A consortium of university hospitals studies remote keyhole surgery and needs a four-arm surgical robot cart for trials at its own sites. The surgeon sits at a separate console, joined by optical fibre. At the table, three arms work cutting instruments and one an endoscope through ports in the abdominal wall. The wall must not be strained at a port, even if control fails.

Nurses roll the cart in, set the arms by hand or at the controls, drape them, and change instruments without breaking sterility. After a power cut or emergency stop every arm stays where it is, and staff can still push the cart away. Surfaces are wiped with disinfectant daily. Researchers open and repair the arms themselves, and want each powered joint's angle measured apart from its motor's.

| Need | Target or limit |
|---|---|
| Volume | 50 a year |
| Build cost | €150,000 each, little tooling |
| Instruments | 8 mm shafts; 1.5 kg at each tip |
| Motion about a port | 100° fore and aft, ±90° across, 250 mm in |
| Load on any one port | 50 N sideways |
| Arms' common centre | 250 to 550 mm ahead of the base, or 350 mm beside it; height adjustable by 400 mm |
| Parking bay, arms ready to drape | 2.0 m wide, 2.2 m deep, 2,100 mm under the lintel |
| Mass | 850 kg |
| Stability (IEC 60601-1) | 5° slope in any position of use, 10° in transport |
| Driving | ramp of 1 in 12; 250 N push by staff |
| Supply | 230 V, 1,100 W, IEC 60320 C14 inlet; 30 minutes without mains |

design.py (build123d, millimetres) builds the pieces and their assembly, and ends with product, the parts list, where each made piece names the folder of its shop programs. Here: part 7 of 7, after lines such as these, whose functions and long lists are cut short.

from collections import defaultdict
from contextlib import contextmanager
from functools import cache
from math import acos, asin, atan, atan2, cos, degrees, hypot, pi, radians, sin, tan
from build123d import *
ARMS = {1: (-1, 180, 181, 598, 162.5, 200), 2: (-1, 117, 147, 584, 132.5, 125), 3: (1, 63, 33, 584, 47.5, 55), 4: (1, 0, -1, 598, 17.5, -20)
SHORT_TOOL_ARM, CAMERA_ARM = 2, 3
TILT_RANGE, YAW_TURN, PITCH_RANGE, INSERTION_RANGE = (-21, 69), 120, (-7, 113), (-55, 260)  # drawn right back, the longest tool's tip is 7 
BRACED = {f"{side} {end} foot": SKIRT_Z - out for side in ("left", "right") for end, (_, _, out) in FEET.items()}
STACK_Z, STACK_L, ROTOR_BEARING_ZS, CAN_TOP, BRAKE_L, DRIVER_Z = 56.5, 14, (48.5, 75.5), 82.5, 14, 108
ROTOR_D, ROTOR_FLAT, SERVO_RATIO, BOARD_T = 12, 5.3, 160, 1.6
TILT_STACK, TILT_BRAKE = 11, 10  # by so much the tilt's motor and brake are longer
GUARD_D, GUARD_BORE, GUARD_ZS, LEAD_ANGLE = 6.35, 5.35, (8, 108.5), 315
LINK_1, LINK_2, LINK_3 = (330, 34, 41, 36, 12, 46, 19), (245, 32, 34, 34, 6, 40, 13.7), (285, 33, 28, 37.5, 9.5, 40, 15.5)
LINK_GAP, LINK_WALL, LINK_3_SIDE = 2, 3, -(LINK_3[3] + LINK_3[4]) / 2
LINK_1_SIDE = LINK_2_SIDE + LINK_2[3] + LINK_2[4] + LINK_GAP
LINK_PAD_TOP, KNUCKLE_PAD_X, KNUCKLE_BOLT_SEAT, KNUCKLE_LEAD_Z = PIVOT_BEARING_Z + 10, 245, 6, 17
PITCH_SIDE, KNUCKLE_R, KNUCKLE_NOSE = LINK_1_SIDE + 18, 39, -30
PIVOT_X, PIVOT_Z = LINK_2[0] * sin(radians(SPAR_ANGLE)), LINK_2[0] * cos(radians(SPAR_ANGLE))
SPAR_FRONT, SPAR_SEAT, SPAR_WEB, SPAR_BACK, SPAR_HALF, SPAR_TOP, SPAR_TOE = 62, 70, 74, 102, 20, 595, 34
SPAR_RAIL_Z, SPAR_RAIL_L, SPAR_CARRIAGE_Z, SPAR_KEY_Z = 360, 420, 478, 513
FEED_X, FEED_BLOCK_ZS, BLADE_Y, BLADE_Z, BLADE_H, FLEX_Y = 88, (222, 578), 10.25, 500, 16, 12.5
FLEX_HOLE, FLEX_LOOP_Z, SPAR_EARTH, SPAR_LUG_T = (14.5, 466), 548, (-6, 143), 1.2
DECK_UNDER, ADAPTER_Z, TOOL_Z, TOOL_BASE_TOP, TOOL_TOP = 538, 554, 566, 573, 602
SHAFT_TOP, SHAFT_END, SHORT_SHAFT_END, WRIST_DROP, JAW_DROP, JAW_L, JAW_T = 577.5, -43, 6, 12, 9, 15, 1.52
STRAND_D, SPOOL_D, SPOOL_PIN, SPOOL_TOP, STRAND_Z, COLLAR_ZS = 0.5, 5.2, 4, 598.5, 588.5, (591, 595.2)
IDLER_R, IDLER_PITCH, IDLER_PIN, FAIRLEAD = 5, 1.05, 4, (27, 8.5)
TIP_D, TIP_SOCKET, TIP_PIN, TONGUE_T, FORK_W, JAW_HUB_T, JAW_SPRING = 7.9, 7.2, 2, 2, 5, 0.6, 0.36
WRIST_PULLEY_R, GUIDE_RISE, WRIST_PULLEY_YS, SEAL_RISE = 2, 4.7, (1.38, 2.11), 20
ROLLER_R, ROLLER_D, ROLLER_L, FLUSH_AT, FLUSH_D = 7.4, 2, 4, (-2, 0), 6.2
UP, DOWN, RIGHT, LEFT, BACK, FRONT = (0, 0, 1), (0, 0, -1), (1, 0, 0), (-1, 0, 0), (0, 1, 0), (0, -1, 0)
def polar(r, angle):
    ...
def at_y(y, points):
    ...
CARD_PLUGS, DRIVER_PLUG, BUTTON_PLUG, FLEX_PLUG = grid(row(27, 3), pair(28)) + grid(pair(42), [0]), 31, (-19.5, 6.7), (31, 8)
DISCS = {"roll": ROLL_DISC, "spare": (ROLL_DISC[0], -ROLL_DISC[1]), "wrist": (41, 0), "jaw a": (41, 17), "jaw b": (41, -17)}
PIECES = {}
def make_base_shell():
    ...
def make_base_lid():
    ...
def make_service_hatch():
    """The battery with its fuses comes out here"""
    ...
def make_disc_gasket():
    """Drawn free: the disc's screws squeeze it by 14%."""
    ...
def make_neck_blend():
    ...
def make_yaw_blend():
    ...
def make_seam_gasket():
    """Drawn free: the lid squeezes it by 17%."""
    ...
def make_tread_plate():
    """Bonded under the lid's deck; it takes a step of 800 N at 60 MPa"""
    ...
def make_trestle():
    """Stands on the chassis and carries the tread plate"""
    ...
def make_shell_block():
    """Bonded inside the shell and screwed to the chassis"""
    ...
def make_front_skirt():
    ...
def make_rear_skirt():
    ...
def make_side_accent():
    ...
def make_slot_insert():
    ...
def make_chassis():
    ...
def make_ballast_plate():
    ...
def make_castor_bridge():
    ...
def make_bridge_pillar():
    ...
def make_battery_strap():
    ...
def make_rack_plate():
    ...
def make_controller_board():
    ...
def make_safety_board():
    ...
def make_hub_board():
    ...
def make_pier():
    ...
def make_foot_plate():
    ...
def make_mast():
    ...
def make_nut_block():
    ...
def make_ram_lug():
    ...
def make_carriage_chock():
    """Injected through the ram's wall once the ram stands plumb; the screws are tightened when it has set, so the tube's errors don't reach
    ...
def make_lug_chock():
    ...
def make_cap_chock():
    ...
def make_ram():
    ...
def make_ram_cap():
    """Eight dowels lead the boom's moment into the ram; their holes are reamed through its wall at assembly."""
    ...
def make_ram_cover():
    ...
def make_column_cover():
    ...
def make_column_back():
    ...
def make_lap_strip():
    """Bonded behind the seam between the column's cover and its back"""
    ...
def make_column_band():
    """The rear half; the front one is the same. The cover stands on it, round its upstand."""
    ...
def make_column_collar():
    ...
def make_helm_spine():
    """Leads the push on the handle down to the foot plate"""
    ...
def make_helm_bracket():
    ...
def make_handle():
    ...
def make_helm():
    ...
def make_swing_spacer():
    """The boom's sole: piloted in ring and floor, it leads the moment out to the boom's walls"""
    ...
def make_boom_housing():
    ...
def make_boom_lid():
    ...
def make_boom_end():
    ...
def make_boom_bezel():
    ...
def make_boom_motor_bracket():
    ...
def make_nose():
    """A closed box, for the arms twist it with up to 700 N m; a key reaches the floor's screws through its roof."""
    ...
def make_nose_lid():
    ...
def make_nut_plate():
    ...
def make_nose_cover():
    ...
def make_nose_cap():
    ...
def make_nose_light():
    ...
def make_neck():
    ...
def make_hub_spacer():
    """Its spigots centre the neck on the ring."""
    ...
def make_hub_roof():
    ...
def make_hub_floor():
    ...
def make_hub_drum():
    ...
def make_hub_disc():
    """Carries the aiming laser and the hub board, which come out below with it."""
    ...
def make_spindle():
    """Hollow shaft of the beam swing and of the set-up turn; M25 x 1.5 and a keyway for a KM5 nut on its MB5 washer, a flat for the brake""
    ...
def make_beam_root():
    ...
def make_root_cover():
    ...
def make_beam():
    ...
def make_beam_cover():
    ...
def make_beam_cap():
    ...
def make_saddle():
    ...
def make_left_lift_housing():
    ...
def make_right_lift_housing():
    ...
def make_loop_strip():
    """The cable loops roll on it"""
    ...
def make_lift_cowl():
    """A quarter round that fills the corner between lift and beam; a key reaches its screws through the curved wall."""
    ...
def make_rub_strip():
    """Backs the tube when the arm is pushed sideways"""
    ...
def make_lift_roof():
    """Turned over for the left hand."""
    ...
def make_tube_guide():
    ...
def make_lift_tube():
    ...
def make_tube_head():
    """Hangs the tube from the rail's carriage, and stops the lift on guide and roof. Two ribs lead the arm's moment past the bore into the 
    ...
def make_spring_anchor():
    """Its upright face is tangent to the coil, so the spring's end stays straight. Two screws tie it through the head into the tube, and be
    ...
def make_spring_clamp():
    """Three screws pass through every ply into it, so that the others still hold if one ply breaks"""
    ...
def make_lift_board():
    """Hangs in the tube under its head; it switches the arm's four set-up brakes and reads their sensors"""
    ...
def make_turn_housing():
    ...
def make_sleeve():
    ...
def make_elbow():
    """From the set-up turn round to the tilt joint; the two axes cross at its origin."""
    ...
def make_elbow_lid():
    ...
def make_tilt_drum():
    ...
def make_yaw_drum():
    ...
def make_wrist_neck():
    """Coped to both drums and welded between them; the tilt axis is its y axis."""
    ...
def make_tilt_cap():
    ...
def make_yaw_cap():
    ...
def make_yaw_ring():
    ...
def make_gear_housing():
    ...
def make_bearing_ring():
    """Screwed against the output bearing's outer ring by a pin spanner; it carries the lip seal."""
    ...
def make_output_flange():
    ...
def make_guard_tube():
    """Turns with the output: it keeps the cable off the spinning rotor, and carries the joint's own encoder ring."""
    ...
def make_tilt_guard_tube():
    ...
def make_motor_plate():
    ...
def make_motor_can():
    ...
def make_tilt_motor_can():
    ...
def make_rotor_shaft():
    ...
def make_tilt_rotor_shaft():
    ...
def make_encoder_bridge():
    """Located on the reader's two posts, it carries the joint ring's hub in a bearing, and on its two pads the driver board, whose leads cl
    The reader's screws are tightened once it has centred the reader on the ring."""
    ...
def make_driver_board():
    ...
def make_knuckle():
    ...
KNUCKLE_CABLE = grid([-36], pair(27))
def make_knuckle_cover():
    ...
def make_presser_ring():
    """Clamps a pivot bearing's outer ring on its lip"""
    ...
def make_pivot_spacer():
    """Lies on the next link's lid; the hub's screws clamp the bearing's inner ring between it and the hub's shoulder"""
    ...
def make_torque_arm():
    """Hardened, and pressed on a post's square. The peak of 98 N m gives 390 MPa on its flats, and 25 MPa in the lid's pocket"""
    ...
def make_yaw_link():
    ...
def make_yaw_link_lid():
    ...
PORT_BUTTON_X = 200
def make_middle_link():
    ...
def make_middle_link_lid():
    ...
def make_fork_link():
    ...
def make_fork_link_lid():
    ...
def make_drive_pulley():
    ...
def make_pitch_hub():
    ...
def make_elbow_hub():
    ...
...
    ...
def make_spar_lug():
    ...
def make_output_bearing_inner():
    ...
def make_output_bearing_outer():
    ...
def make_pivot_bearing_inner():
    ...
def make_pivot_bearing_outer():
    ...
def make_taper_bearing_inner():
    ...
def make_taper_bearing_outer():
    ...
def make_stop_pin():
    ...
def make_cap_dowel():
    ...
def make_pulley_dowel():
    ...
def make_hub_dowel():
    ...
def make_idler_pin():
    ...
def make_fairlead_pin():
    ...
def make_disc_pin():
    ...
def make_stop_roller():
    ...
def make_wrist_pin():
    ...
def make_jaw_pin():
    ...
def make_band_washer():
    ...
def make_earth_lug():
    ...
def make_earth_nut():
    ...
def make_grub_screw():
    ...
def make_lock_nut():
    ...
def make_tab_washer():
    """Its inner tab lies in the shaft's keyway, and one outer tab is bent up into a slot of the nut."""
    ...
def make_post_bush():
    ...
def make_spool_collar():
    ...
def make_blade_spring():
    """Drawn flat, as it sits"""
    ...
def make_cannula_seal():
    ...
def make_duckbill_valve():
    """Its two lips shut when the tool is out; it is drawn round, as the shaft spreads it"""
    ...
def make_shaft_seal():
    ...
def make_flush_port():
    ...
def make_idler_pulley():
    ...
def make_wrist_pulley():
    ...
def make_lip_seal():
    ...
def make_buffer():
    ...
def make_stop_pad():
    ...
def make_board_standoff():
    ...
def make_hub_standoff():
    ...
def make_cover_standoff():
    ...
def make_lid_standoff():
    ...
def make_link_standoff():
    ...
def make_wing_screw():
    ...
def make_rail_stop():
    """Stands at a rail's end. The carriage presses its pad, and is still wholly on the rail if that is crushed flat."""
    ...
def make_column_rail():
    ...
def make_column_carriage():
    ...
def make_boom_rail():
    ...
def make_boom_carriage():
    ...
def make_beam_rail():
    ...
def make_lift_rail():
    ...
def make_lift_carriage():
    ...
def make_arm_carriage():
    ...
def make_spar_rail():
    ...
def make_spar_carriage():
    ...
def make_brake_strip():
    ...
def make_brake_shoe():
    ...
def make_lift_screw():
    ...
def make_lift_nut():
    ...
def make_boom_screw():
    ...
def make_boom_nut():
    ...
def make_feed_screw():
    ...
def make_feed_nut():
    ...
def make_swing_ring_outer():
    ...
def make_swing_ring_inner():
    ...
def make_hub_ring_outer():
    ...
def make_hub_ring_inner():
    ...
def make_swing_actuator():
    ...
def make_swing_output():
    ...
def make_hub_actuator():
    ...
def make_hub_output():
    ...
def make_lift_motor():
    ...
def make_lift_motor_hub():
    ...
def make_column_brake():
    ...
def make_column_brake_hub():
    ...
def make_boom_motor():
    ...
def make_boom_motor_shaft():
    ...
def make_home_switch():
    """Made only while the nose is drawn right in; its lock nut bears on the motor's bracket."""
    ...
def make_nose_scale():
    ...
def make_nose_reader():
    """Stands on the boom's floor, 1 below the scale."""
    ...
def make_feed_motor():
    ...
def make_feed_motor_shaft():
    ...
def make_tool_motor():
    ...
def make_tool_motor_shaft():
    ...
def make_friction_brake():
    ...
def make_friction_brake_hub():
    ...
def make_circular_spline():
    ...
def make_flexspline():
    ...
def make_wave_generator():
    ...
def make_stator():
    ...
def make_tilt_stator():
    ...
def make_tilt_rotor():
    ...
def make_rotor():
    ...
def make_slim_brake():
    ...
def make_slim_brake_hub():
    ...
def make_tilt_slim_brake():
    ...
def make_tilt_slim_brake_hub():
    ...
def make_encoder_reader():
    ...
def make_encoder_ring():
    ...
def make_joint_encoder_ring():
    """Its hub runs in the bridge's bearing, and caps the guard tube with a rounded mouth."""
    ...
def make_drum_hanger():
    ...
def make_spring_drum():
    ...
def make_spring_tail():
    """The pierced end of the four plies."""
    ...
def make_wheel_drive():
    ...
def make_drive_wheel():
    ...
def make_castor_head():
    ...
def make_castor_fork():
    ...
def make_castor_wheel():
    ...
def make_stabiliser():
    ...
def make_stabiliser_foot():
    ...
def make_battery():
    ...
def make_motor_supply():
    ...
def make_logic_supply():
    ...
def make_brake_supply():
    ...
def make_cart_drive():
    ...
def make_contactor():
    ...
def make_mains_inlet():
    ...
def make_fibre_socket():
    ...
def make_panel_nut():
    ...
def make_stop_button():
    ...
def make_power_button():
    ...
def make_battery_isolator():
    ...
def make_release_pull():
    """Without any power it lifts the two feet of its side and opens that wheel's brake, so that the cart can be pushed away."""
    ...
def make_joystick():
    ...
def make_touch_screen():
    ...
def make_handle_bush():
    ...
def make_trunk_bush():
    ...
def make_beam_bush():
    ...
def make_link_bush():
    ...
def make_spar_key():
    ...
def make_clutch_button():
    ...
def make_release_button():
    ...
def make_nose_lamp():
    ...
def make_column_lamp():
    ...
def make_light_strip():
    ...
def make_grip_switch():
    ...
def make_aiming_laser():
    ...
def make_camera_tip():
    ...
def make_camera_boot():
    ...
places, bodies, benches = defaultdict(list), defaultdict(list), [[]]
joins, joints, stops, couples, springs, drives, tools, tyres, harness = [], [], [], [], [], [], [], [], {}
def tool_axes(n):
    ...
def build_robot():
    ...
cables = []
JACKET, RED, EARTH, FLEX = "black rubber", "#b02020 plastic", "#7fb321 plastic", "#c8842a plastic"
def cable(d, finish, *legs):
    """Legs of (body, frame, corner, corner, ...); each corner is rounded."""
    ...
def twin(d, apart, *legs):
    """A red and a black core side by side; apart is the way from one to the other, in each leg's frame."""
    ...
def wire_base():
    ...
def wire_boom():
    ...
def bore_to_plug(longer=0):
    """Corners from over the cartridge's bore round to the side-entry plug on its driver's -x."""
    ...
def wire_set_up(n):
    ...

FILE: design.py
def wire_arm(n):
    at, drums, yaw, spar, slide = harness[n], f"drums {n}", f"yaw link {n}", f"spar {n}", f"carriage {n}"
    board = DRIVER_Z + BOARD_T
    beside = lambda z: ((DRIVER_PLUG - 2, 0, z + 2), (DRIVER_PLUG, 0, 72))
    cable(4, JACKET, (drums, at["tilt"], *beside(board + TILT_STACK + TILT_BRAKE)), (drums, at["yaw"], *beside(board)[::-1]))
    for body, name, motor, brake in ((drums, "tilt", TILT_STACK, TILT_BRAKE), (drums, "yaw", 0, 0), (yaw, "pitch", 0, 0)):
        over = board + brake + 1.3
        for d, r, angle, z in ((2.5, 23.4, LEAD_ANGLE, STACK_Z + STACK_L + 2.5), (1.5, 24, 225, CAN_TOP + 7), (1.5, 24, 135, CAN_TOP + BRAKE_L + brake + 0.8)):
            cable(d, JACKET, (body, at[name] * Pos(0, 0, motor), *[(*polar(u, angle), v) for u, v in ((r, z), (32, z), (32, over), (22, over))]))
    face = PITCH_SIDE - board
    cable(4, JACKET, (drums, at["yaw"], *bore_to_plug()[::-1]), (yaw, at["knuckle"], (DRIVER_PLUG - 1, 0, 0), (DRIVER_PLUG - 2, 0, face - 2)))
    up_knuckle = lambda k, *start: (yaw, at["knuckle"], *start, (*KNUCKLE_CABLE[k], 0), (*KNUCKLE_CABLE[k], LINK_1_SIDE + KNUCKLE_LEAD_Z))
    under = [(PIVOT_X + x, 0, PIVOT_Z + z) for x, z in (polar(23.5, a) for a in (-40, -72))]
    cable(2.5, JACKET, up_knuckle(0, (-21, 0, face - 2), (-42, 0, face - 2)), (yaw, at["first"], (240, 0, KNUCKLE_LEAD_Z), (150, 0, 13), (65, 0, 39.3), (0, 0, 39.3)),
          (f"middle link {n}", at["second"], (0, 0, 6), (40, 0, 6), (185, 0, 31.3), (LINK_2[0], 0, 31.3)), (f"fork link {n}", at["third"], (0, 0, 7), (40, 0, 7), (180, 0, -LINK_3_SIDE)),
          (spar, at["spar"], *under, (100.6, 0, PIVOT_Z - 22.5), (100.6, 0, PIVOT_Z - 12), (99, 0, PIVOT_Z - 4)))
    twin(1, BACK, (yaw, at["pitch"] * Pos(*BUTTON_PLUG, board) * Rot(0, 0, 90), (0, 0, 1), (0, 0, 6.5)), up_knuckle(1, (-42, 9, face - 6.5)),
         (yaw, at["first"], (PORT_BUTTON_X, 6, 13), (PORT_BUTTON_X, 0, LINK_1[3] + LINK_1[4] - 6)))
    twin(1, BACK, (spar, at["spar"], (99, 0, 212), (100.5, -12.8, 228), (100.5, -12.8, 586), (100, 0, 590), (FEED_X + 6, 0, 590)))
    twin(1, BACK, (spar, at["spar"], (99, 0, 218), (100.5, -10, 230), (100.5, -10, SPAR_KEY_Z - 20), (101, -7, SPAR_KEY_Z - 10), (105, -5, SPAR_KEY_Z), (SPAR_BACK + 8, -5, SPAR_KEY_Z)))
    (y, z), lug = SPAR_EARTH, SPAR_WEB + SPAR_LUG_T
    cable(1.2, EARTH, (spar, at["spar"], (99, 0, 200), (99, 11, 190), (99, 11, z), (lug + 4, 11, z), (lug, y + 10, z)))
    side, pad, groove, (way, hole) = FLEX_Y + 0.15, CARRIAGE_BOARD_Z + BOARD_T, BLADE_Z + BLADE_H / 2, FLEX_HOLE
    for s in (-1, 1):  # one flat flex carries supply and bus to the carriage, the other their returns
        cable(0.3, FLEX, (spar, at["spar"], *at_y(2 * s, [(99, 208), (101, 216), (101, 255), (109, 270), (109, FLEX_LOOP_Z)])),
              (slide, at["spar"], (101, 2 * s, FLEX_LOOP_Z), *at_y(side, [(101, groove + s), (65 - s, groove + s), (65 - s, hole)]), *at_y(way + s, [(60, hole), (46, hole)]), (FLEX_PLUG[0], FLEX_PLUG[1] + s, pad)))
    for x, y in DISCS.values():
        cable(2.5, JACKET, (slide, at["spar"], (x - 2, y, pad), (x - 2, y, DECK_UNDER - 65)))
    if n == CAMERA_ARM:
        cable(3, JACKET, (f"shaft {n}", at["end"], (0, 0, 8)), (slide, at["spar"], (*LEAD_AT, TOOL_TOP - 5)))


def quarter_turn(r, corners=2):
    """Corners (u, v) of a strand that comes along +u at v = -r, and leaves along +v at u = r."""
    half = 45 / corners
    return [polar(r / cos(radians(half)), (2 * k + 1) * half - 90) for k in range(corners)]


def string_tool(n):
    """Two tungsten strands from each spool. Those of a jaw pass the wrist pin on opposite sides, each in an S over two pulleys, so that one is paid out as far as the other is taken in."""
    at, r = harness[n], WRIST_PULLEY_R
    pin, lead = at["end"] * Pos(0, 0, -WRIST_DROP), r * tan(asin(2 * r / GUIDE_RISE) / 2)
    round_drum = [(0, -STRAND_R), *quarter_turn(STRAND_R)]
    for use in tool_axes(n)[1:]:
        x, y = DISCS[use]
        side = (y > 0) - (y < 0)
        for s in (-1, 1):
            lane, track, level = strand_lane(use, s), IDLER_PITCH * (2 * side + s / 2), STRAND_Z + s * IDLER_PITCH / 2
            over = [(0, track, TOOL_Z), *[(IDLER[0] + v, track, IDLER[1] + u) for u, v in quarter_turn(IDLER_R, 3)]]
            if side:
                hub, (a, b) = side * (JAW_T + JAW_HUB_T / 2) - JAW_SPRING / 2, FAIRLEAD
                tip = [(f"{use} {n}", pin, *[(hub, s * u, v - JAW_DROP) for u, v in round_drum[:2]]), (f"wrist {n}", pin, (hub, s * STRAND_R, round_drum[2][1] - JAW_DROP)),
                       (f"shaft {n}", pin, (s * r, lane[1], lead), (*lane, GUIDE_RISE - lead))]
                heading = atan2(abs(y) - b, x - a) + asin((IDLER_R - s * STRAND_R) / hypot(x - a, abs(y) - b))
                over.append((a + IDLER_R * tan(heading / 2), side * (b - IDLER_R), level))
                end = (x + s * STRAND_R * sin(heading), y - side * s * STRAND_R * cos(heading), level)
            else:
                tip, end = [(f"wrist {n}", pin, *[(s * u, 0, v) for u, v in round_drum])], (x, s * STRAND_R, level)
            cable(STRAND_D, "steel", *tip, (f"shaft {n}", at["end"], (*lane, SEAL_RISE + 6)), (f"carriage {n}", at["spar"], *over), (f"{use} disc {n}", at["spar"], end))
    if n != CAMERA_ARM:  # the flush tube ends over the seal, and washes the shaft out from below
        cable(1, "white plastic", (f"shaft {n}", at["end"], (0, 0, SEAL_RISE + 4)), (f"carriage {n}", at["spar"], (*FLUSH_AT, TOOL_Z), (*FLUSH_AT, TOOL_TOP - 10)))


def wire_robot():
    wire_base()
    wire_boom()
    for n in ARMS:
        wire_set_up(n)
        wire_arm(n)
        string_tool(n)


def on_arms(**moves):
    """Values for the outer and the inner arm of the right side; the left side mirrors them."""
    listed = {joint["name"] for joint in joints}
    values = {f"{move.replace('_', ' ')} {n}": pose[n in (2, 3)] * (ARMS[n][0] if move in ("swing", "turn", "yaw", "roll") else 1) for move, pose in moves.items() for n in ARMS}
    return {name: value for name, value in values.items() if name in listed}


def operation():
    scenes = [(BRACED, 0.4), ({"column lift": 240, "boom swing": 18, "boom reach": 100, "hub turn": -18, **on_arms(insertion=[INSERTION_RANGE[0]] * 2)}, 1.2),
              (on_arms(swing=(-8, 5), reach=(10, 25), lift=(-110, -70), turn=(6, 2), tilt=(-8, 6), pitch=(8, 10)), 1.2),
              (on_arms(insertion=(160, 120), pitch=(2, 4)), 0.8),
              (on_arms(yaw=(14, -10), pitch=(22, 8), roll=(90, -60), wrist=(40, -30), jaw_a=(30, 30), jaw_b=(30, 30)), 0.9),
              (on_arms(jaw_a=(0, 0), jaw_b=(0, 0)), 0.3),
              (on_arms(yaw=(0, 0), pitch=(8, 18), roll=(-45, 40), wrist=(-35, 20), insertion=(130, 160), jaw_a=(30, 30), jaw_b=(30, 30)), 0.9),
              (on_arms(jaw_a=(0, 0), jaw_b=(0, 0), wrist=(0, 0)), 0.3)]
    scenes.append(({name: 0 for move, _ in scenes for name in move}, 1.4))
    return [{"move": move, "seconds": seconds} for move, seconds in scenes]


if __name__ == "__main__":
    build_robot()
    wire_robot()
    assembly = Compound(children=[
        *[at * make_base_shell() for at in places["Base shell"]],  # Base shell
        *[at * make_base_lid() for at in places["Base lid"]],  # Base lid
        *[at * make_service_hatch() for at in places["Service hatch"]],  # Service hatch
        *[at * make_disc_gasket() for at in places["Disc gasket"]],  # Disc gasket
        *[at * make_neck_blend() for at in places["Neck blend"]],  # Neck blend
        *[at * make_yaw_blend() for at in places["Yaw blend"]],  # Yaw blend
        *[at * make_seam_gasket() for at in places["Seam gasket"]],  # Seam gasket
        *[at * make_tread_plate() for at in places["Tread plate"]],  # Tread plate
        *[at * make_trestle() for at in places["Trestle"]],  # Trestle
        *[at * make_shell_block() for at in places["Shell block"]],  # Shell block
        *[at * make_front_skirt() for at in places["Front skirt"]],  # Front skirt
        *[at * make_rear_skirt() for at in places["Rear skirt"]],  # Rear skirt
        *[at * make_side_accent() for at in places["Side accent"]],  # Side accent
        *[at * make_slot_insert() for at in places["Slot insert"]],  # Slot insert
        *[at * make_chassis() for at in places["Chassis"]],  # Chassis
        *[at * make_ballast_plate() for at in places["Ballast plate"]],  # Ballast plate
        *[at * make_castor_bridge() for at in places["Castor bridge"]],  # Castor bridge
        *[at * make_bridge_pillar() for at in places["Bridge pillar"]],  # Bridge pillar
        *[at * make_battery_strap() for at in places["Battery strap"]],  # Battery strap
        *[at * make_rack_plate() for at in places["Rack plate"]],  # Rack plate
        *[at * make_controller_board() for at in places["Controller board"]],  # Controller board
        *[at * make_safety_board() for at in places["Safety board"]],  # Safety board
        *[at * make_hub_board() for at in places["Hub board"]],  # Hub board
        *[at * make_pier() for at in places["Pier"]],  # Pier
        *[at * make_foot_plate() for at in places["Foot plate"]],  # Foot plate
        *[at * make_mast() for at in places["Mast"]],  # Mast
        *[at * make_nut_block() for at in places["Nut block"]],  # Nut block
        *[at * make_ram_lug() for at in places["Ram lug"]],  # Ram lug
        *[at * make_carriage_chock() for at in places["Carriage chock"]],  # Carriage chock
        *[at * make_lug_chock() for at in places["Lug chock"]],  # Lug chock
        *[at * make_cap_chock() for at in places["Cap chock"]],  # Cap chock
        *[at * make_ram() for at in places["Ram"]],  # Ram
        *[at * make_ram_cap() for at in places["Ram cap"]],  # Ram cap
        *[at * make_ram_cover() for at in places["Ram cover"]],  # Ram cover
        *[at * make_column_cover() for at in places["Column cover"]],  # Column cover
        *[at * make_column_back() for at in places["Column back"]],  # Column back
        *[at * make_lap_strip() for at in places["Lap strip"]],  # Lap strip
        *[at * make_column_band() for at in places["Column band"]],  # Column band
        *[at * make_column_collar() for at in places["Column collar"]],  # Column collar
        *[at * make_helm_spine() for at in places["Helm spine"]],  # Helm spine
        *[at * make_helm_bracket() for at in places["Helm bracket"]],  # Helm bracket

        *[at * make_handle() for at in places["Handle"]],  # Handle
        *[at * make_helm() for at in places["Helm"]],  # Helm
        *[at * make_swing_spacer() for at in places["Swing spacer"]],  # Swing spacer
        *[at * make_boom_housing() for at in places["Boom housing"]],  # Boom housing
        *[at * make_boom_lid() for at in places["Boom lid"]],  # Boom lid
        *[at * make_boom_end() for at in places["Boom end"]],  # Boom end
        *[at * make_boom_bezel() for at in places["Boom bezel"]],  # Boom bezel
        *[at * make_boom_motor_bracket() for at in places["Boom motor bracket"]],  # Boom motor bracket
        *[at * make_nose() for at in places["Nose"]],  # Nose
        *[at * make_nose_lid() for at in places["Nose lid"]],  # Nose lid
        *[at * make_nut_plate() for at in places["Nut plate"]],  # Nut plate
        *[at * make_nose_cover() for at in places["Nose cover"]],  # Nose cover
        *[at * make_nose_cap() for at in places["Nose cap"]],  # Nose cap
        *[at * make_nose_light() for at in places["Nose light"]],  # Nose light
        *[at * make_neck() for at in places["Neck"]],  # Neck
        *[at * make_hub_spacer() for at in places["Hub spacer"]],  # Hub spacer
        *[at * make_hub_roof() for at in places["Hub roof"]],  # Hub roof
        *[at * make_hub_floor() for at in places["Hub floor"]],  # Hub floor
        *[at * make_hub_drum() for at in places["Hub drum"]],  # Hub drum
        *[at * make_hub_disc() for at in places["Hub disc"]],  # Hub disc
        *[at * make_spindle() for at in places["Spindle"]],  # Spindle
        *[at * make_beam_root() for at in places["Beam root"]],  # Beam root
        *[at * make_root_cover() for at in places["Root cover"]],  # Root cover
        *[at * make_beam() for at in places["Beam"]],  # Beam
        *[at * make_beam_cover() for at in places["Beam cover"]],  # Beam cover
        *[at * make_beam_cap() for at in places["Beam cap"]],  # Beam cap
        *[at * make_saddle() for at in places["Saddle"]],  # Saddle
        *[at * make_left_lift_housing() for at in places["Left lift housing"]],  # Left lift housing
        *[at * make_right_lift_housing() for at in places["Right lift housing"]],  # Right lift housing
        *[at * make_loop_strip() for at in places["Loop strip"]],  # Loop strip
        *[at * make_lift_cowl() for at in places["Lift cowl"]],  # Lift cowl
        *[at * make_rub_strip() for at in places["Rub strip"]],  # Rub strip
        *[at * make_lift_roof() for at in places["Lift roof"]],  # Lift roof
        *[at * make_tube_guide() for at in places["Tube guide"]],  # Tube guide
        *[at * make_lift_tube() for at in places["Lift tube"]],  # Lift tube
        *[at * make_tube_head() for at in places["Tube head"]],  # Tube head
        *[at * make_spring_anchor() for at in places["Spring anchor"]],  # Spring anchor
        *[at * make_spring_clamp() for at in places["Spring clamp"]],  # Spring clamp
        *[at * make_lift_board() for at in places["Lift board"]],  # Lift board
        *[at * make_turn_housing() for at in places["Turn housing"]],  # Turn housing
        *[at * make_sleeve() for at in places["Sleeve"]],  # Sleeve
        *[at * make_elbow() for at in places["Elbow"]],  # Elbow
        *[at * make_elbow_lid() for at in places["Elbow lid"]],  # Elbow lid
        *[at * make_tilt_drum() for at in places["Tilt drum"]],  # Tilt drum
        *[at * make_yaw_drum() for at in places["Yaw drum"]],  # Yaw drum
        *[at * make_wrist_neck() for at in places["Wrist neck"]],  # Wrist neck
        *[at * make_tilt_cap() for at in places["Tilt cap"]],  # Tilt cap
        *[at * make_yaw_cap() for at in places["Yaw cap"]],  # Yaw cap
        *[at * make_yaw_ring() for at in places["Yaw ring"]],  # Yaw ring
        *[at * make_gear_housing() for at in places["Gear housing"]],  # Gear housing
        *[at * make_bearing_ring() for at in places["Bearing ring"]],  # Bearing ring
        *[at * make_output_flange() for at in places["Output flange"]],  # Output flange
        *[at * make_guard_tube() for at in places["Guard tube"]],  # Guard tube
        *[at * make_tilt_guard_tube() for at in places["Tilt guard tube"]],  # Tilt guard tube
        *[at * make_motor_plate() for at in places["Motor plate"]],  # Motor plate
        *[at * make_motor_can() for at in places["Motor can"]],  # Motor can
        *[at * make_tilt_motor_can() for at in places["Tilt motor can"]],  # Tilt motor can
        *[at * make_rotor_shaft() for at in places["Rotor shaft"]],  # Rotor shaft
        *[at * make_tilt_rotor_shaft() for at in places["Tilt rotor shaft"]],  # Tilt rotor shaft
        *[at * make_encoder_bridge() for at in places["Encoder bridge"]],  # Encoder bridge
        *[at * make_driver_board() for at in places["Driver board"]],  # Driver board
        *[at * make_knuckle() for at in places["Knuckle"]],  # Knuckle
        *[at * make_knuckle_cover() for at in places["Knuckle cover"]],  # Knuckle cover
        *[at * make_presser_ring() for at in places["Presser ring"]],  # Presser ring
        *[at * make_pivot_spacer() for at in places["Pivot spacer"]],  # Pivot spacer
        *[at * make_torque_arm() for at in places["Torque arm"]],  # Torque arm
        *[at * make_yaw_link() for at in places["Yaw link"]],  # Yaw link
        *[at * make_yaw_link_lid() for at in places["Yaw link lid"]],  # Yaw link lid
        *[at * make_middle_link() for at in places["Middle link"]],  # Middle link
        *[at * make_middle_link_lid() for at in places["Middle link lid"]],  # Middle link lid
        *[at * make_fork_link() for at in places["Fork link"]],  # Fork link
        *[at * make_fork_link_lid() for at in places["Fork link lid"]],  # Fork link lid
        *[at * make_drive_pulley() for at in places["Drive pulley"]],  # Drive pulley
        *[at * make_pitch_hub() for at in places["Pitch hub"]],  # Pitch hub
        *[at * make_elbow_hub() for at in places["Elbow hub"]],  # Elbow hub
        *[at * make_pitch_post() for at in places["Pitch post"]],  # Pitch post
        *[at * make_elbow_post() for at in places["Elbow post"]],  # Elbow post
        *[at * make_spar_pulley() for at in places["Spar pulley"]],  # Spar pulley
        *[at * make_large_band_clamp() for at in places["Large band clamp"]],  # Large band clamp
        *[at * make_small_band_clamp() for at in places["Small band clamp"]],  # Small band clamp
        *[at * make_pulley_guard() for at in places["Pulley guard"]],  # Pulley guard
        *[at * make_drive_band() for at in places["Drive band"]],  # Drive band
        *[at * make_middle_band() for at in places["Middle band"]],  # Middle band
        *[at * make_fork_band() for at in places["Fork band"]],  # Fork band
        *[at * make_large_band_key() for at in places["Large band key"]],  # Large band key
        *[at * make_small_band_key() for at in places["Small band key"]],  # Small band key
        *[at * make_spar_axle() for at in places["Spar axle"]],  # Spar axle
        *[at * make_axle_cap() for at in places["Axle cap"]],  # Axle cap
        *[at * make_spar_yoke() for at in places["Spar yoke"]],  # Spar yoke
        *[at * make_spar() for at in places["Spar"]],  # Spar
        *[at * make_spar_strip() for at in places["Spar strip"]],  # Spar strip
        *[at * make_feed_block() for at in places["Feed block"]],  # Feed block
        *[at * make_nut_bracket() for at in places["Nut bracket"]],  # Nut bracket
        *[at * make_cannula_clamp() for at in places["Cannula clamp"]],  # Cannula clamp
        *[at * make_cannula_jaw() for at in places["Cannula jaw"]],  # Cannula jaw
        *[at * make_cannula_liner() for at in places["Cannula liner"]],  # Cannula liner
        *[at * make_cannula_head() for at in places["Cannula head"]],  # Cannula head
        *[at * make_seal_cap() for at in places["Seal cap"]],  # Seal cap
        *[at * make_cannula_tube() for at in places["Cannula tube"]],  # Cannula tube
        *[at * make_carriage_plate() for at in places["Carriage plate"]],  # Carriage plate
        *[at * make_motor_deck() for at in places["Motor deck"]],  # Motor deck
        *[at * make_catch_button() for at in places["Catch button"]],  # Catch button
        *[at * make_catch_spring() for at in places["Catch spring"]],  # Catch spring
        *[at * make_carriage_cover() for at in places["Carriage cover"]],  # Carriage cover
        *[at * make_carriage_light() for at in places["Carriage light"]],  # Carriage light
        *[at * make_carriage_board() for at in places["Carriage board"]],  # Carriage board
        *[at * make_drive_disc() for at in places["Drive disc"]],  # Drive disc
        *[at * make_disc_spring() for at in places["Disc spring"]],  # Disc spring
        *[at * make_adapter_disc() for at in places["Adapter disc"]],  # Adapter disc
        *[at * make_sterile_adapter() for at in places["Sterile adapter"]],  # Sterile adapter
        *[at * make_adapter_floor() for at in places["Adapter floor"]],  # Adapter floor
        *[at * make_tool_base() for at in places["Tool base"]],  # Tool base
        *[at * make_tool_cover() for at in places["Tool cover"]],  # Tool cover
        *[at * make_latch_pad() for at in places["Latch pad"]],  # Latch pad
        *[at * make_tool_housing() for at in places["Tool housing"]],  # Tool housing
        *[at * make_camera_housing() for at in places["Camera housing"]],  # Camera housing
        *[at * make_spool() for at in places["Spool"]],  # Spool
        *[at * make_capstan() for at in places["Capstan"]],  # Capstan
        *[at * make_shaft_collar() for at in places["Shaft collar"]],  # Shaft collar
        *[at * make_roll_gear() for at in places["Roll gear"]],  # Roll gear
        *[at * make_long_shaft() for at in places["Long shaft"]],  # Long shaft
        *[at * make_short_shaft() for at in places["Short shaft"]],  # Short shaft
        *[at * make_clevis() for at in places["Clevis"]],  # Clevis
        *[at * make_wrist_link() for at in places["Wrist link"]],  # Wrist link
        *[at * make_wrist_drum() for at in places["Wrist drum"]],  # Wrist drum
        *[at * make_scissor_blade() for at in places["Scissor blade"]],  # Scissor blade
        *[at * make_bearing_6801_inner() for at in places["Bearing 6801 inner"]],  # Bearing 6801 inner
        *[at * make_bearing_6801_outer() for at in places["Bearing 6801 outer"]],  # Bearing 6801 outer
        *[at * make_bearing_686_inner() for at in places["Bearing 686 inner"]],  # Bearing 686 inner
        *[at * make_bearing_686_outer() for at in places["Bearing 686 outer"]],  # Bearing 686 outer
        *[at * make_bearing_608_inner() for at in places["Bearing 608 inner"]],  # Bearing 608 inner
        *[at * make_bearing_608_outer() for at in places["Bearing 608 outer"]],  # Bearing 608 outer
        *[at * make_spar_bearing_inner() for at in places["Spar bearing inner"]],  # Spar bearing inner
        *[at * make_spar_bearing_outer() for at in places["Spar bearing outer"]],  # Spar bearing outer
        *[at * make_axle_shim() for at in places["Axle shim"]],  # Axle shim
        *[at * make_encoder_bearing_inner() for at in places["Encoder bearing inner"]],  # Encoder bearing inner
        *[at * make_encoder_bearing_outer() for at in places["Encoder bearing outer"]],  # Encoder bearing outer
        *[at * make_wave_washer() for at in places["Wave washer"]],  # Wave washer
        *[at * make_catch_stud() for at in places["Catch stud"]],  # Catch stud
        *[at * make_spar_lug() for at in places["Spar lug"]],  # Spar lug
        *[at * make_output_bearing_inner() for at in places["Output bearing inner"]],  # Output bearing inner
        *[at * make_output_bearing_outer() for at in places["Output bearing outer"]],  # Output bearing outer
        *[at * make_pivot_bearing_inner() for at in places["Pivot bearing inner"]],  # Pivot bearing inner
        *[at * make_pivot_bearing_outer() for at in places["Pivot bearing outer"]],  # Pivot bearing outer
        *[at * make_taper_bearing_inner() for at in places["Taper bearing inner"]],  # Taper bearing inner
        *[at * make_taper_bearing_outer() for at in places["Taper bearing outer"]],  # Taper bearing outer
        *[at * make_stop_pin() for at in places["Stop pin"]],  # Stop pin
        *[at * make_cap_dowel() for at in places["Cap dowel"]],  # Cap dowel
        *[at * make_pulley_dowel() for at in places["Pulley dowel"]],  # Pulley dowel
        *[at * make_hub_dowel() for at in places["Hub dowel"]],  # Hub dowel
        *[at * make_idler_pin() for at in places["Idler pin"]],  # Idler pin
        *[at * make_fairlead_pin() for at in places["Fairlead pin"]],  # Fairlead pin
        *[at * make_disc_pin() for at in places["Disc pin"]],  # Disc pin
        *[at * make_stop_roller() for at in places["Stop roller"]],  # Stop roller
        *[at * make_wrist_pin() for at in places["Wrist pin"]],  # Wrist pin
        *[at * make_jaw_pin() for at in places["Jaw pin"]],  # Jaw pin
        *[at * make_band_washer() for at in places["Band washer"]],  # Band washer
        *[at * make_earth_lug() for at in places["Earth lug"]],  # Earth lug
        *[at * make_earth_nut() for at in places["Earth nut"]],  # Earth nut
        *[at * make_grub_screw() for at in places["Grub screw"]],  # Grub screw
        *[at * make_lock_nut() for at in places["Lock nut"]],  # Lock nut
        *[at * make_tab_washer() for at in places["Tab washer"]],  # Tab washer
        *[at * make_post_bush() for at in places["Post bush"]],  # Post bush
        *[at * make_spool_collar() for at in places["Spool collar"]],  # Spool collar
        *[at * make_blade_spring() for at in places["Blade spring"]],  # Blade spring
        *[at * make_cannula_seal() for at in places["Cannula seal"]],  # Cannula seal
        *[at * make_duckbill_valve() for at in places["Duckbill valve"]],  # Duckbill valve
        *[at * make_shaft_seal() for at in places["Shaft seal"]],  # Shaft seal
        *[at * make_flush_port() for at in places["Flush port"]],  # Flush port
        *[at * make_idler_pulley() for at in places["Idler pulley"]],  # Idler pulley
        *[at * make_wrist_pulley() for at in places["Wrist pulley"]],  # Wrist pulley
        *[at * make_lip_seal() for at in places["Lip seal"]],  # Lip seal
        *[at * make_buffer() for at in places["Buffer"]],  # Buffer
        *[at * make_stop_pad() for at in places["Stop pad"]],  # Stop pad
        *[at * make_board_standoff() for at in places["Board standoff"]],  # Board standoff
        *[at * make_hub_standoff() for at in places["Hub standoff"]],  # Hub standoff
        *[at * make_cover_standoff() for at in places["Cover standoff"]],  # Cover standoff
        *[at * make_lid_standoff() for at in places["Lid standoff"]],  # Lid standoff
        *[at * make_link_standoff() for at in places["Link standoff"]],  # Link standoff
        *[at * make_wing_screw() for at in places["Wing screw"]],  # Wing screw
        *[at * make_rail_stop() for at in places["Rail stop"]],  # Rail stop
        *[at * make_column_rail() for at in places["Column rail"]],  # Column rail
        *[at * make_column_carriage() for at in places["Column carriage"]],  # Column carriage
        *[at * make_boom_rail() for at in places["Boom rail"]],  # Boom rail
        *[at * make_boom_carriage() for at in places["Boom carriage"]],  # Boom carriage
        *[at * make_beam_rail() for at in places["Beam rail"]],  # Beam rail
        *[at * make_lift_rail() for at in places["Lift rail"]],  # Lift rail
        *[at * make_lift_carriage() for at in places["Lift carriage"]],  # Lift carriage
        *[at * make_arm_carriage() for at in places["Arm carriage"]],  # Arm carriage
        *[at * make_spar_rail() for at in places["Spar rail"]],  # Spar rail
        *[at * make_spar_carriage() for at in places["Spar carriage"]],  # Spar carriage
        *[at * make_brake_strip() for at in places["Brake strip"]],  # Brake strip
        *[at * make_brake_shoe() for at in places["Brake shoe"]],  # Brake shoe
        *[at * make_lift_screw() for at in places["Lift screw"]],  # Lift screw
        *[at * make_lift_nut() for at in places["Lift nut"]],  # Lift nut
        *[at * make_boom_screw() for at in places["Boom screw"]],  # Boom screw
        *[at * make_boom_nut() for at in places["Boom nut"]],  # Boom nut
        *[at * make_feed_screw() for at in places["Feed screw"]],  # Feed screw
        *[at * make_feed_nut() for at in places["Feed nut"]],  # Feed nut
        *[at * make_swing_ring_outer() for at in places["Swing ring outer"]],  # Swing ring outer
        *[at * make_swing_ring_inner() for at in places["Swing ring inner"]],  # Swing ring inner
        *[at * make_hub_ring_outer() for at in places["Hub ring outer"]],  # Hub ring outer
        *[at * make_hub_ring_inner() for at in places["Hub ring inner"]],  # Hub ring inner
        *[at * make_swing_actuator() for at in places["Swing actuator"]],  # Swing actuator
        *[at * make_swing_output() for at in places["Swing output"]],  # Swing output
        *[at * make_hub_actuator() for at in places["Hub actuator"]],  # Hub actuator
        *[at * make_hub_output() for at in places["Hub output"]],  # Hub output
        *[at * make_lift_motor() for at in places["Lift motor"]],  # Lift motor
        *[at * make_lift_motor_hub() for at in places["Lift motor hub"]],  # Lift motor hub
        *[at * make_column_brake() for at in places["Column brake"]],  # Column brake
        *[at * make_column_brake_hub() for at in places["Column brake hub"]],  # Column brake hub
        *[at * make_boom_motor() for at in places["Boom motor"]],  # Boom motor
        *[at * make_boom_motor_shaft() for at in places["Boom motor shaft"]],  # Boom motor shaft
        *[at * make_home_switch() for at in places["Home switch"]],  # Home switch
        *[at * make_nose_scale() for at in places["Nose scale"]],  # Nose scale
        *[at * make_nose_reader() for at in places["Nose reader"]],  # Nose reader
        *[at * make_feed_motor() for at in places["Feed motor"]],  # Feed motor
        *[at * make_feed_motor_shaft() for at in places["Feed motor shaft"]],  # Feed motor shaft
        *[at * make_tool_motor() for at in places["Tool motor"]],  # Tool motor
        *[at * make_tool_motor_shaft() for at in places["Tool motor shaft"]],  # Tool motor shaft
        *[at * make_friction_brake() for at in places["Friction brake"]],  # Friction brake
        *[at * make_friction_brake_hub() for at in places["Friction brake hub"]],  # Friction brake hub
        *[at * make_circular_spline() for at in places["Circular spline"]],  # Circular spline
        *[at * make_flexspline() for at in places["Flexspline"]],  # Flexspline
        *[at * make_wave_generator() for at in places["Wave generator"]],  # Wave generator
        *[at * make_stator() for at in places["Stator"]],  # Stator
        *[at * make_tilt_stator() for at in places["Tilt stator"]],  # Tilt stator
        *[at * make_tilt_rotor() for at in places["Tilt rotor"]],  # Tilt rotor
        *[at * make_rotor() for at in places["Rotor"]],  # Rotor
        *[at * make_slim_brake() for at in places["Slim brake"]],  # Slim brake
        *[at * make_slim_brake_hub() for at in places["Slim brake hub"]],  # Slim brake hub
        *[at * make_tilt_slim_brake() for at in places["Tilt slim brake"]],  # Tilt slim brake
        *[at * make_tilt_slim_brake_hub() for at in places["Tilt slim brake hub"]],  # Tilt slim brake hub
        *[at * make_encoder_reader() for at in places["Encoder reader"]],  # Encoder reader
        *[at * make_encoder_ring() for at in places["Encoder ring"]],  # Encoder ring
        *[at * make_joint_encoder_ring() for at in places["Joint encoder ring"]],  # Joint encoder ring
        *[at * make_drum_hanger() for at in places["Drum hanger"]],  # Drum hanger
        *[at * make_spring_drum() for at in places["Spring drum"]],  # Spring drum
        *[at * make_spring_tail() for at in places["Spring tail"]],  # Spring tail
        *[at * make_wheel_drive() for at in places["Wheel drive"]],  # Wheel drive
        *[at * make_drive_wheel() for at in places["Drive wheel"]],  # Drive wheel
        *[at * make_castor_head() for at in places["Castor head"]],  # Castor head
        *[at * make_castor_fork() for at in places["Castor fork"]],  # Castor fork
        *[at * make_castor_wheel() for at in places["Castor wheel"]],  # Castor wheel
        *[at * make_stabiliser() for at in places["Stabiliser"]],  # Stabiliser
        *[at * make_stabiliser_foot() for at in places["Stabiliser foot"]],  # Stabiliser foot
        *[at * make_battery() for at in places["Battery"]],  # Battery
        *[at * make_motor_supply() for at in places["Motor supply"]],  # Motor supply
        *[at * make_logic_supply() for at in places["Logic supply"]],  # Logic supply
        *[at * make_brake_supply() for at in places["Brake supply"]],  # Brake supply
        *[at * make_cart_drive() for at in places["Cart drive"]],  # Cart drive
        *[at * make_contactor() for at in places["Contactor"]],  # Contactor
        *[at * make_mains_inlet() for at in places["Mains inlet"]],  # Mains inlet
        *[at * make_fibre_socket() for at in places["Fibre socket"]],  # Fibre socket
        *[at * make_panel_nut() for at in places["Panel nut"]],  # Panel nut
        *[at * make_stop_button() for at in places["Stop button"]],  # Stop button
        *[at * make_power_button() for at in places["Power button"]],  # Power button
        *[at * make_battery_isolator() for at in places["Battery isolator"]],  # Battery isolator
        *[at * make_release_pull() for at in places["Release pull"]],  # Release pull
        *[at * make_joystick() for at in places["Joystick"]],  # Joystick
        *[at * make_touch_screen() for at in places["Touch screen"]],  # Touch screen
        *[at * make_handle_bush() for at in places["Handle bush"]],  # Handle bush
        *[at * make_trunk_bush() for at in places["Trunk bush"]],  # Trunk bush
        *[at * make_beam_bush() for at in places["Beam bush"]],  # Beam bush
        *[at * make_link_bush() for at in places["Link bush"]],  # Link bush
        *[at * make_spar_key() for at in places["Spar key"]],  # Spar key
        *[at * make_clutch_button() for at in places["Clutch button"]],  # Clutch button
        *[at * make_release_button() for at in places["Release button"]],  # Release button
        *[at * make_nose_lamp() for at in places["Nose lamp"]],  # Nose lamp
        *[at * make_column_lamp() for at in places["Column lamp"]],  # Column lamp
        *[at * make_light_strip() for at in places["Light strip"]],  # Light strip
        *[at * make_grip_switch() for at in places["Grip switch"]],  # Grip switch
        *[at * make_aiming_laser() for at in places["Aiming laser"]],  # Aiming laser
        *[at * make_camera_tip() for at in places["Camera tip"]],  # Camera tip
        *[at * make_camera_boot() for at in places["Camera boot"]],  # Camera boot
        *[at * make_screw(CAP, 2.5, 8) for at in places["Cap screw M2.5x8"]],  # Cap screw M2.5x8
        *[at * make_screw(CAP, 2.5, 10) for at in places["Cap screw M2.5x10"]],  # Cap screw M2.5x10
        *[at * make_screw(CAP, 2.5, 16) for at in places["Cap screw M2.5x16"]],  # Cap screw M2.5x16
        *[at * make_screw(CAP, 3, 6) for at in places["Cap screw M3x6"]],  # Cap screw M3x6
        *[at * make_screw(CAP, 3, 10) for at in places["Cap screw M3x10"]],  # Cap screw M3x10
        *[at * make_screw(CAP, 3, 12) for at in places["Cap screw M3x12"]],  # Cap screw M3x12
        *[at * make_screw(CAP, 3, 16) for at in places["Cap screw M3x16"]],  # Cap screw M3x16
        *[at * make_screw(CAP, 3, 20) for at in places["Cap screw M3x20"]],  # Cap screw M3x20
        *[at * make_screw(CAP, 3, 30) for at in places["Cap screw M3x30"]],  # Cap screw M3x30
        *[at * make_screw(CAP, 4, 8) for at in places["Cap screw M4x8"]],  # Cap screw M4x8
        *[at * make_screw(CAP, 4, 10) for at in places["Cap screw M4x10"]],  # Cap screw M4x10
        *[at * make_screw(CAP, 4, 12) for at in places["Cap screw M4x12"]],  # Cap screw M4x12
        *[at * make_screw(CAP, 4, 16) for at in places["Cap screw M4x16"]],  # Cap screw M4x16
        *[at * make_screw(CAP, 4, 30) for at in places["Cap screw M4x30"]],  # Cap screw M4x30
        *[at * make_screw(CAP, 4, 40) for at in places["Cap screw M4x40"]],  # Cap screw M4x40
        *[at * make_screw(CAP, 5, 10) for at in places["Cap screw M5x10"]],  # Cap screw M5x10
        *[at * make_screw(CAP, 5, 16) for at in places["Cap screw M5x16"]],  # Cap screw M5x16
        *[at * make_screw(CAP, 5, 20) for at in places["Cap screw M5x20"]],  # Cap screw M5x20
        *[at * make_screw(CAP, 5, 25) for at in places["Cap screw M5x25"]],  # Cap screw M5x25
        *[at * make_screw(CAP, 5, 30) for at in places["Cap screw M5x30"]],  # Cap screw M5x30
        *[at * make_screw(CAP, 5, 35) for at in places["Cap screw M5x35"]],  # Cap screw M5x35
        *[at * make_screw(CAP, 5, 40) for at in places["Cap screw M5x40"]],  # Cap screw M5x40
        *[at * make_screw(CAP, 5, 60) for at in places["Cap screw M5x60"]],  # Cap screw M5x60
        *[at * make_screw(CAP, 6, 16) for at in places["Cap screw M6x16"]],  # Cap screw M6x16
        *[at * make_screw(CAP, 6, 20) for at in places["Cap screw M6x20"]],  # Cap screw M6x20
        *[at * make_screw(CAP, 6, 25) for at in places["Cap screw M6x25"]],  # Cap screw M6x25
        *[at * make_screw(CAP, 6, 35) for at in places["Cap screw M6x35"]],  # Cap screw M6x35
        *[at * make_screw(CAP, 8, 20) for at in places["Cap screw M8x20"]],  # Cap screw M8x20
        *[at * make_screw(CAP, 8, 25) for at in places["Cap screw M8x25"]],  # Cap screw M8x25
        *[at * make_screw(CAP, 8, 30) for at in places["Cap screw M8x30"]],  # Cap screw M8x30
        *[at * make_screw(CAP, 8, 35) for at in places["Cap screw M8x35"]],  # Cap screw M8x35
        *[at * make_screw(CAP, 8, 45) for at in places["Cap screw M8x45"]],  # Cap screw M8x45
        *[at * make_screw(CAP, 8, 50) for at in places["Cap screw M8x50"]],  # Cap screw M8x50
        *[at * make_screw(CAP, 8, 60) for at in places["Cap screw M8x60"]],  # Cap screw M8x60
        *[at * make_screw(CAP, 8, 70) for at in places["Cap screw M8x70"]],  # Cap screw M8x70
        *[at * make_screw(CAP, 12, 25) for at in places["Cap screw M12x25"]],  # Cap screw M12x25
        *[at * make_screw(CAP, 12, 50) for at in places["Cap screw M12x50"]],  # Cap screw M12x50
        *[at * make_screw(CAP, 12, 70) for at in places["Cap screw M12x70"]],  # Cap screw M12x70
        *[at * make_screw(CAP, 12, 100) for at in places["Cap screw M12x100"]],  # Cap screw M12x100
        *[at * make_screw(FLUSH, 2.5, 10) for at in places["Flush screw M2.5x10"]],  # Flush screw M2.5x10
        *[at * make_screw(FLUSH, 3, 6) for at in places["Flush screw M3x6"]],  # Flush screw M3x6
        *[at * make_screw(FLUSH, 3, 8) for at in places["Flush screw M3x8"]],  # Flush screw M3x8
        *[at * make_screw(FLUSH, 3, 10) for at in places["Flush screw M3x10"]],  # Flush screw M3x10
        *[at * make_screw(FLUSH, 4, 10) for at in places["Flush screw M4x10"]],  # Flush screw M4x10
        *[at * make_screw(FLUSH, 4, 12) for at in places["Flush screw M4x12"]],  # Flush screw M4x12
        *[at * make_screw(FLUSH, 4, 16) for at in places["Flush screw M4x16"]],  # Flush screw M4x16
        *[at * make_screw(FLUSH, 6, 16) for at in places["Flush screw M6x16"]],  # Flush screw M6x16
        *[at * make_screw(BUTTON, 3, 6) for at in places["Button screw M3x6"]],  # Button screw M3x6
        *[at * make_screw(BUTTON, 3, 8) for at in places["Button screw M3x8"]],  # Button screw M3x8
        *[at * make_screw(BUTTON, 3, 10) for at in places["Button screw M3x10"]],  # Button screw M3x10
        *[at * make_screw(BUTTON, 3, 20) for at in places["Button screw M3x20"]],  # Button screw M3x20
        *[at * make_screw(BUTTON, 3, 30) for at in places["Button screw M3x30"]],  # Button screw M3x30
        *[at * make_screw(BUTTON, 4, 8) for at in places["Button screw M4x8"]],  # Button screw M4x8
        *[at * make_screw(BUTTON, 4, 16) for at in places["Button screw M4x16"]],  # Button screw M4x16
        *[at * make_screw(BUTTON, 4, 20) for at in places["Button screw M4x20"]],  # Button screw M4x20
        *[at * make_screw(BUTTON, 5, 12) for at in places["Button screw M5x12"]],  # Button screw M5x12
        *[at * make_screw(BUTTON, 5, 16) for at in places["Button screw M5x16"]],  # Button screw M5x16
        *[at * make_screw(BUTTON, 5, 20) for at in places["Button screw M5x20"]],  # Button screw M5x20
        *[at * make_screw(BUTTON, 6, 10) for at in places["Button screw M6x10"]],  # Button screw M6x10
        *[at * make_screw(TAPPING, 2.9, 6.5) for at in places["Tapping screw 2.9x6.5"]],  # Tapping screw 2.9x6.5
        *[at * make_screw(TAPPING, 2.9, 9.5) for at in places["Tapping screw 2.9x9.5"]],  # Tapping screw 2.9x9.5
        *[at * make_screw(TAPPING, 2.9, 13) for at in places["Tapping screw 2.9x13"]],  # Tapping screw 2.9x13
    ])

    product = {
        "name": "Four-arm surgical robot cart",
        "yearly": 50,

        "pieces": PIECES,
        "bodies": dict(bodies),
        "joins": joins,
        "joints": joints,
        "tolerances": {"together": [["Ram cap", "Ram"]]},
        "stops": stops,
        "couples": couples,
        "springs": springs,
        "drives": drives,
        "tools": tools,
        "rolls": {"along": [0, -1, 0], "wheels": tyres},
        # Rails: 230 V 5 A from the fused inlet to the motor supply; earth to the chassis stud, and from there to rear skirt, supply and cart drive (2.5 mm cores),
        #   and as a core of the trunk and of each branch to a lug in each spar.
        #   Battery rail: 48 V 21 A from the motor supply, buffered by the battery through its isolator (5 mm cores).
        #   Motor rail: 48 V from the battery rail through two contactors to the cart drive (5 mm) and the brake supply (4 mm).
        #   Brake rail: 24 V 25 A from the brake supply (6 mm), for every drive's brake, the tool motors and the feet: 13 A in surgery, 15 A while the feet run.
        #   Logic rail: 24 V 12 A from the logic supply on the battery rail, for controller and safety boards, helm, lights and contactor coils alone: 2 A.
        #   The stop button drops both contactors: motor and brake rail go dead, so every motor loses its torque and every drive's brake sets.
        # Cart drive: both wheel drives with brakes (6 mm), four stabilisers with floor switches (4 mm), lift motor with brake and encoder (8 mm), column brake and its encoder (4 mm).
        # Safety board: both contactor coils (3 mm), in series with the stop button's two contacts, which it also reads; column lamp, power button, screen, joysticks,
        #   grip switches (2.5 mm); the interlocks (3 mm): the four floor switches in series enable the swing, and its cam switch the wheels and the raising of the feet.
        #   The swing's second cam switch enables the boom motor; in parallel with the home switch (2.5 mm, then in the boom motor's cable) it lies in the swing's enable.
        # Controller board: optical link to the console, the cart's CAN bus (4 mm), a CAN FD bus for each arm (5 mm), both light strips (2.5 mm).
        # Trunk (10 mm; motor rail 20 A, brake rail 16 A, battery rail 6 A, each fused, five buses, interlocks): cart drive to hub board;
        #   swing actuator, boom motor and hub actuator have drivers of their own on it (5 mm); the boom motor's also reads the nose's scale (2.5 mm).
        # Hub board: one branch an arm (4 mm; fused 5 A on the motor rail, 4 A for 2.9 on the brake rail, 2 A for 1 on the battery rail), swing encoders (2.5 mm), nose lamp, aiming laser.
        # Lift board: the swing, reach, lift and turn brakes, which get the battery rail only while the arm's release button is held, also after a stop or with no processor running;
        #   lift scale and turn encoder (2.5 mm); reach scale, button and the drum motor's driver (4 mm lead). From it the branch goes in a chain to
        #   the driver boards of tilt, yaw and pitch (4 mm), each with its stator (3.9 A peak), brake and two encoders, the last with the port clutch button; then to the insertion motor
        #   with brake, encoder, driver and the spar's two buttons (2.5 mm), and by flat flex to the carriage board with its five tool motors (2.5 mm). Each button has two 1 mm cores.
        # Leads are threaded through the joints with their contacts crimped on, and get their plug housings afterwards.
        # The camera's lead (3 mm) runs up its shaft and out through the boot, toward the imaging tower.
        # There is no fan: the 130 W lost in the base go through the rack plate into the chassis. A jacket of several cores is drawn as one cable, without its plugs
        "cables": cables,
        "order": benches[0],
        "show": operation(),
        "carries": [{"on": [f"Cannula head-{n}"], "newtons": 50} for n in ARMS] + [{"on": ["Handle-1"], "newtons": 250, "way": [0, -1, 0]}],
        "spec": {"grams": 850000, "size": [1760, 1920, 2116], "volts": 230, "watts": 1100},
    }
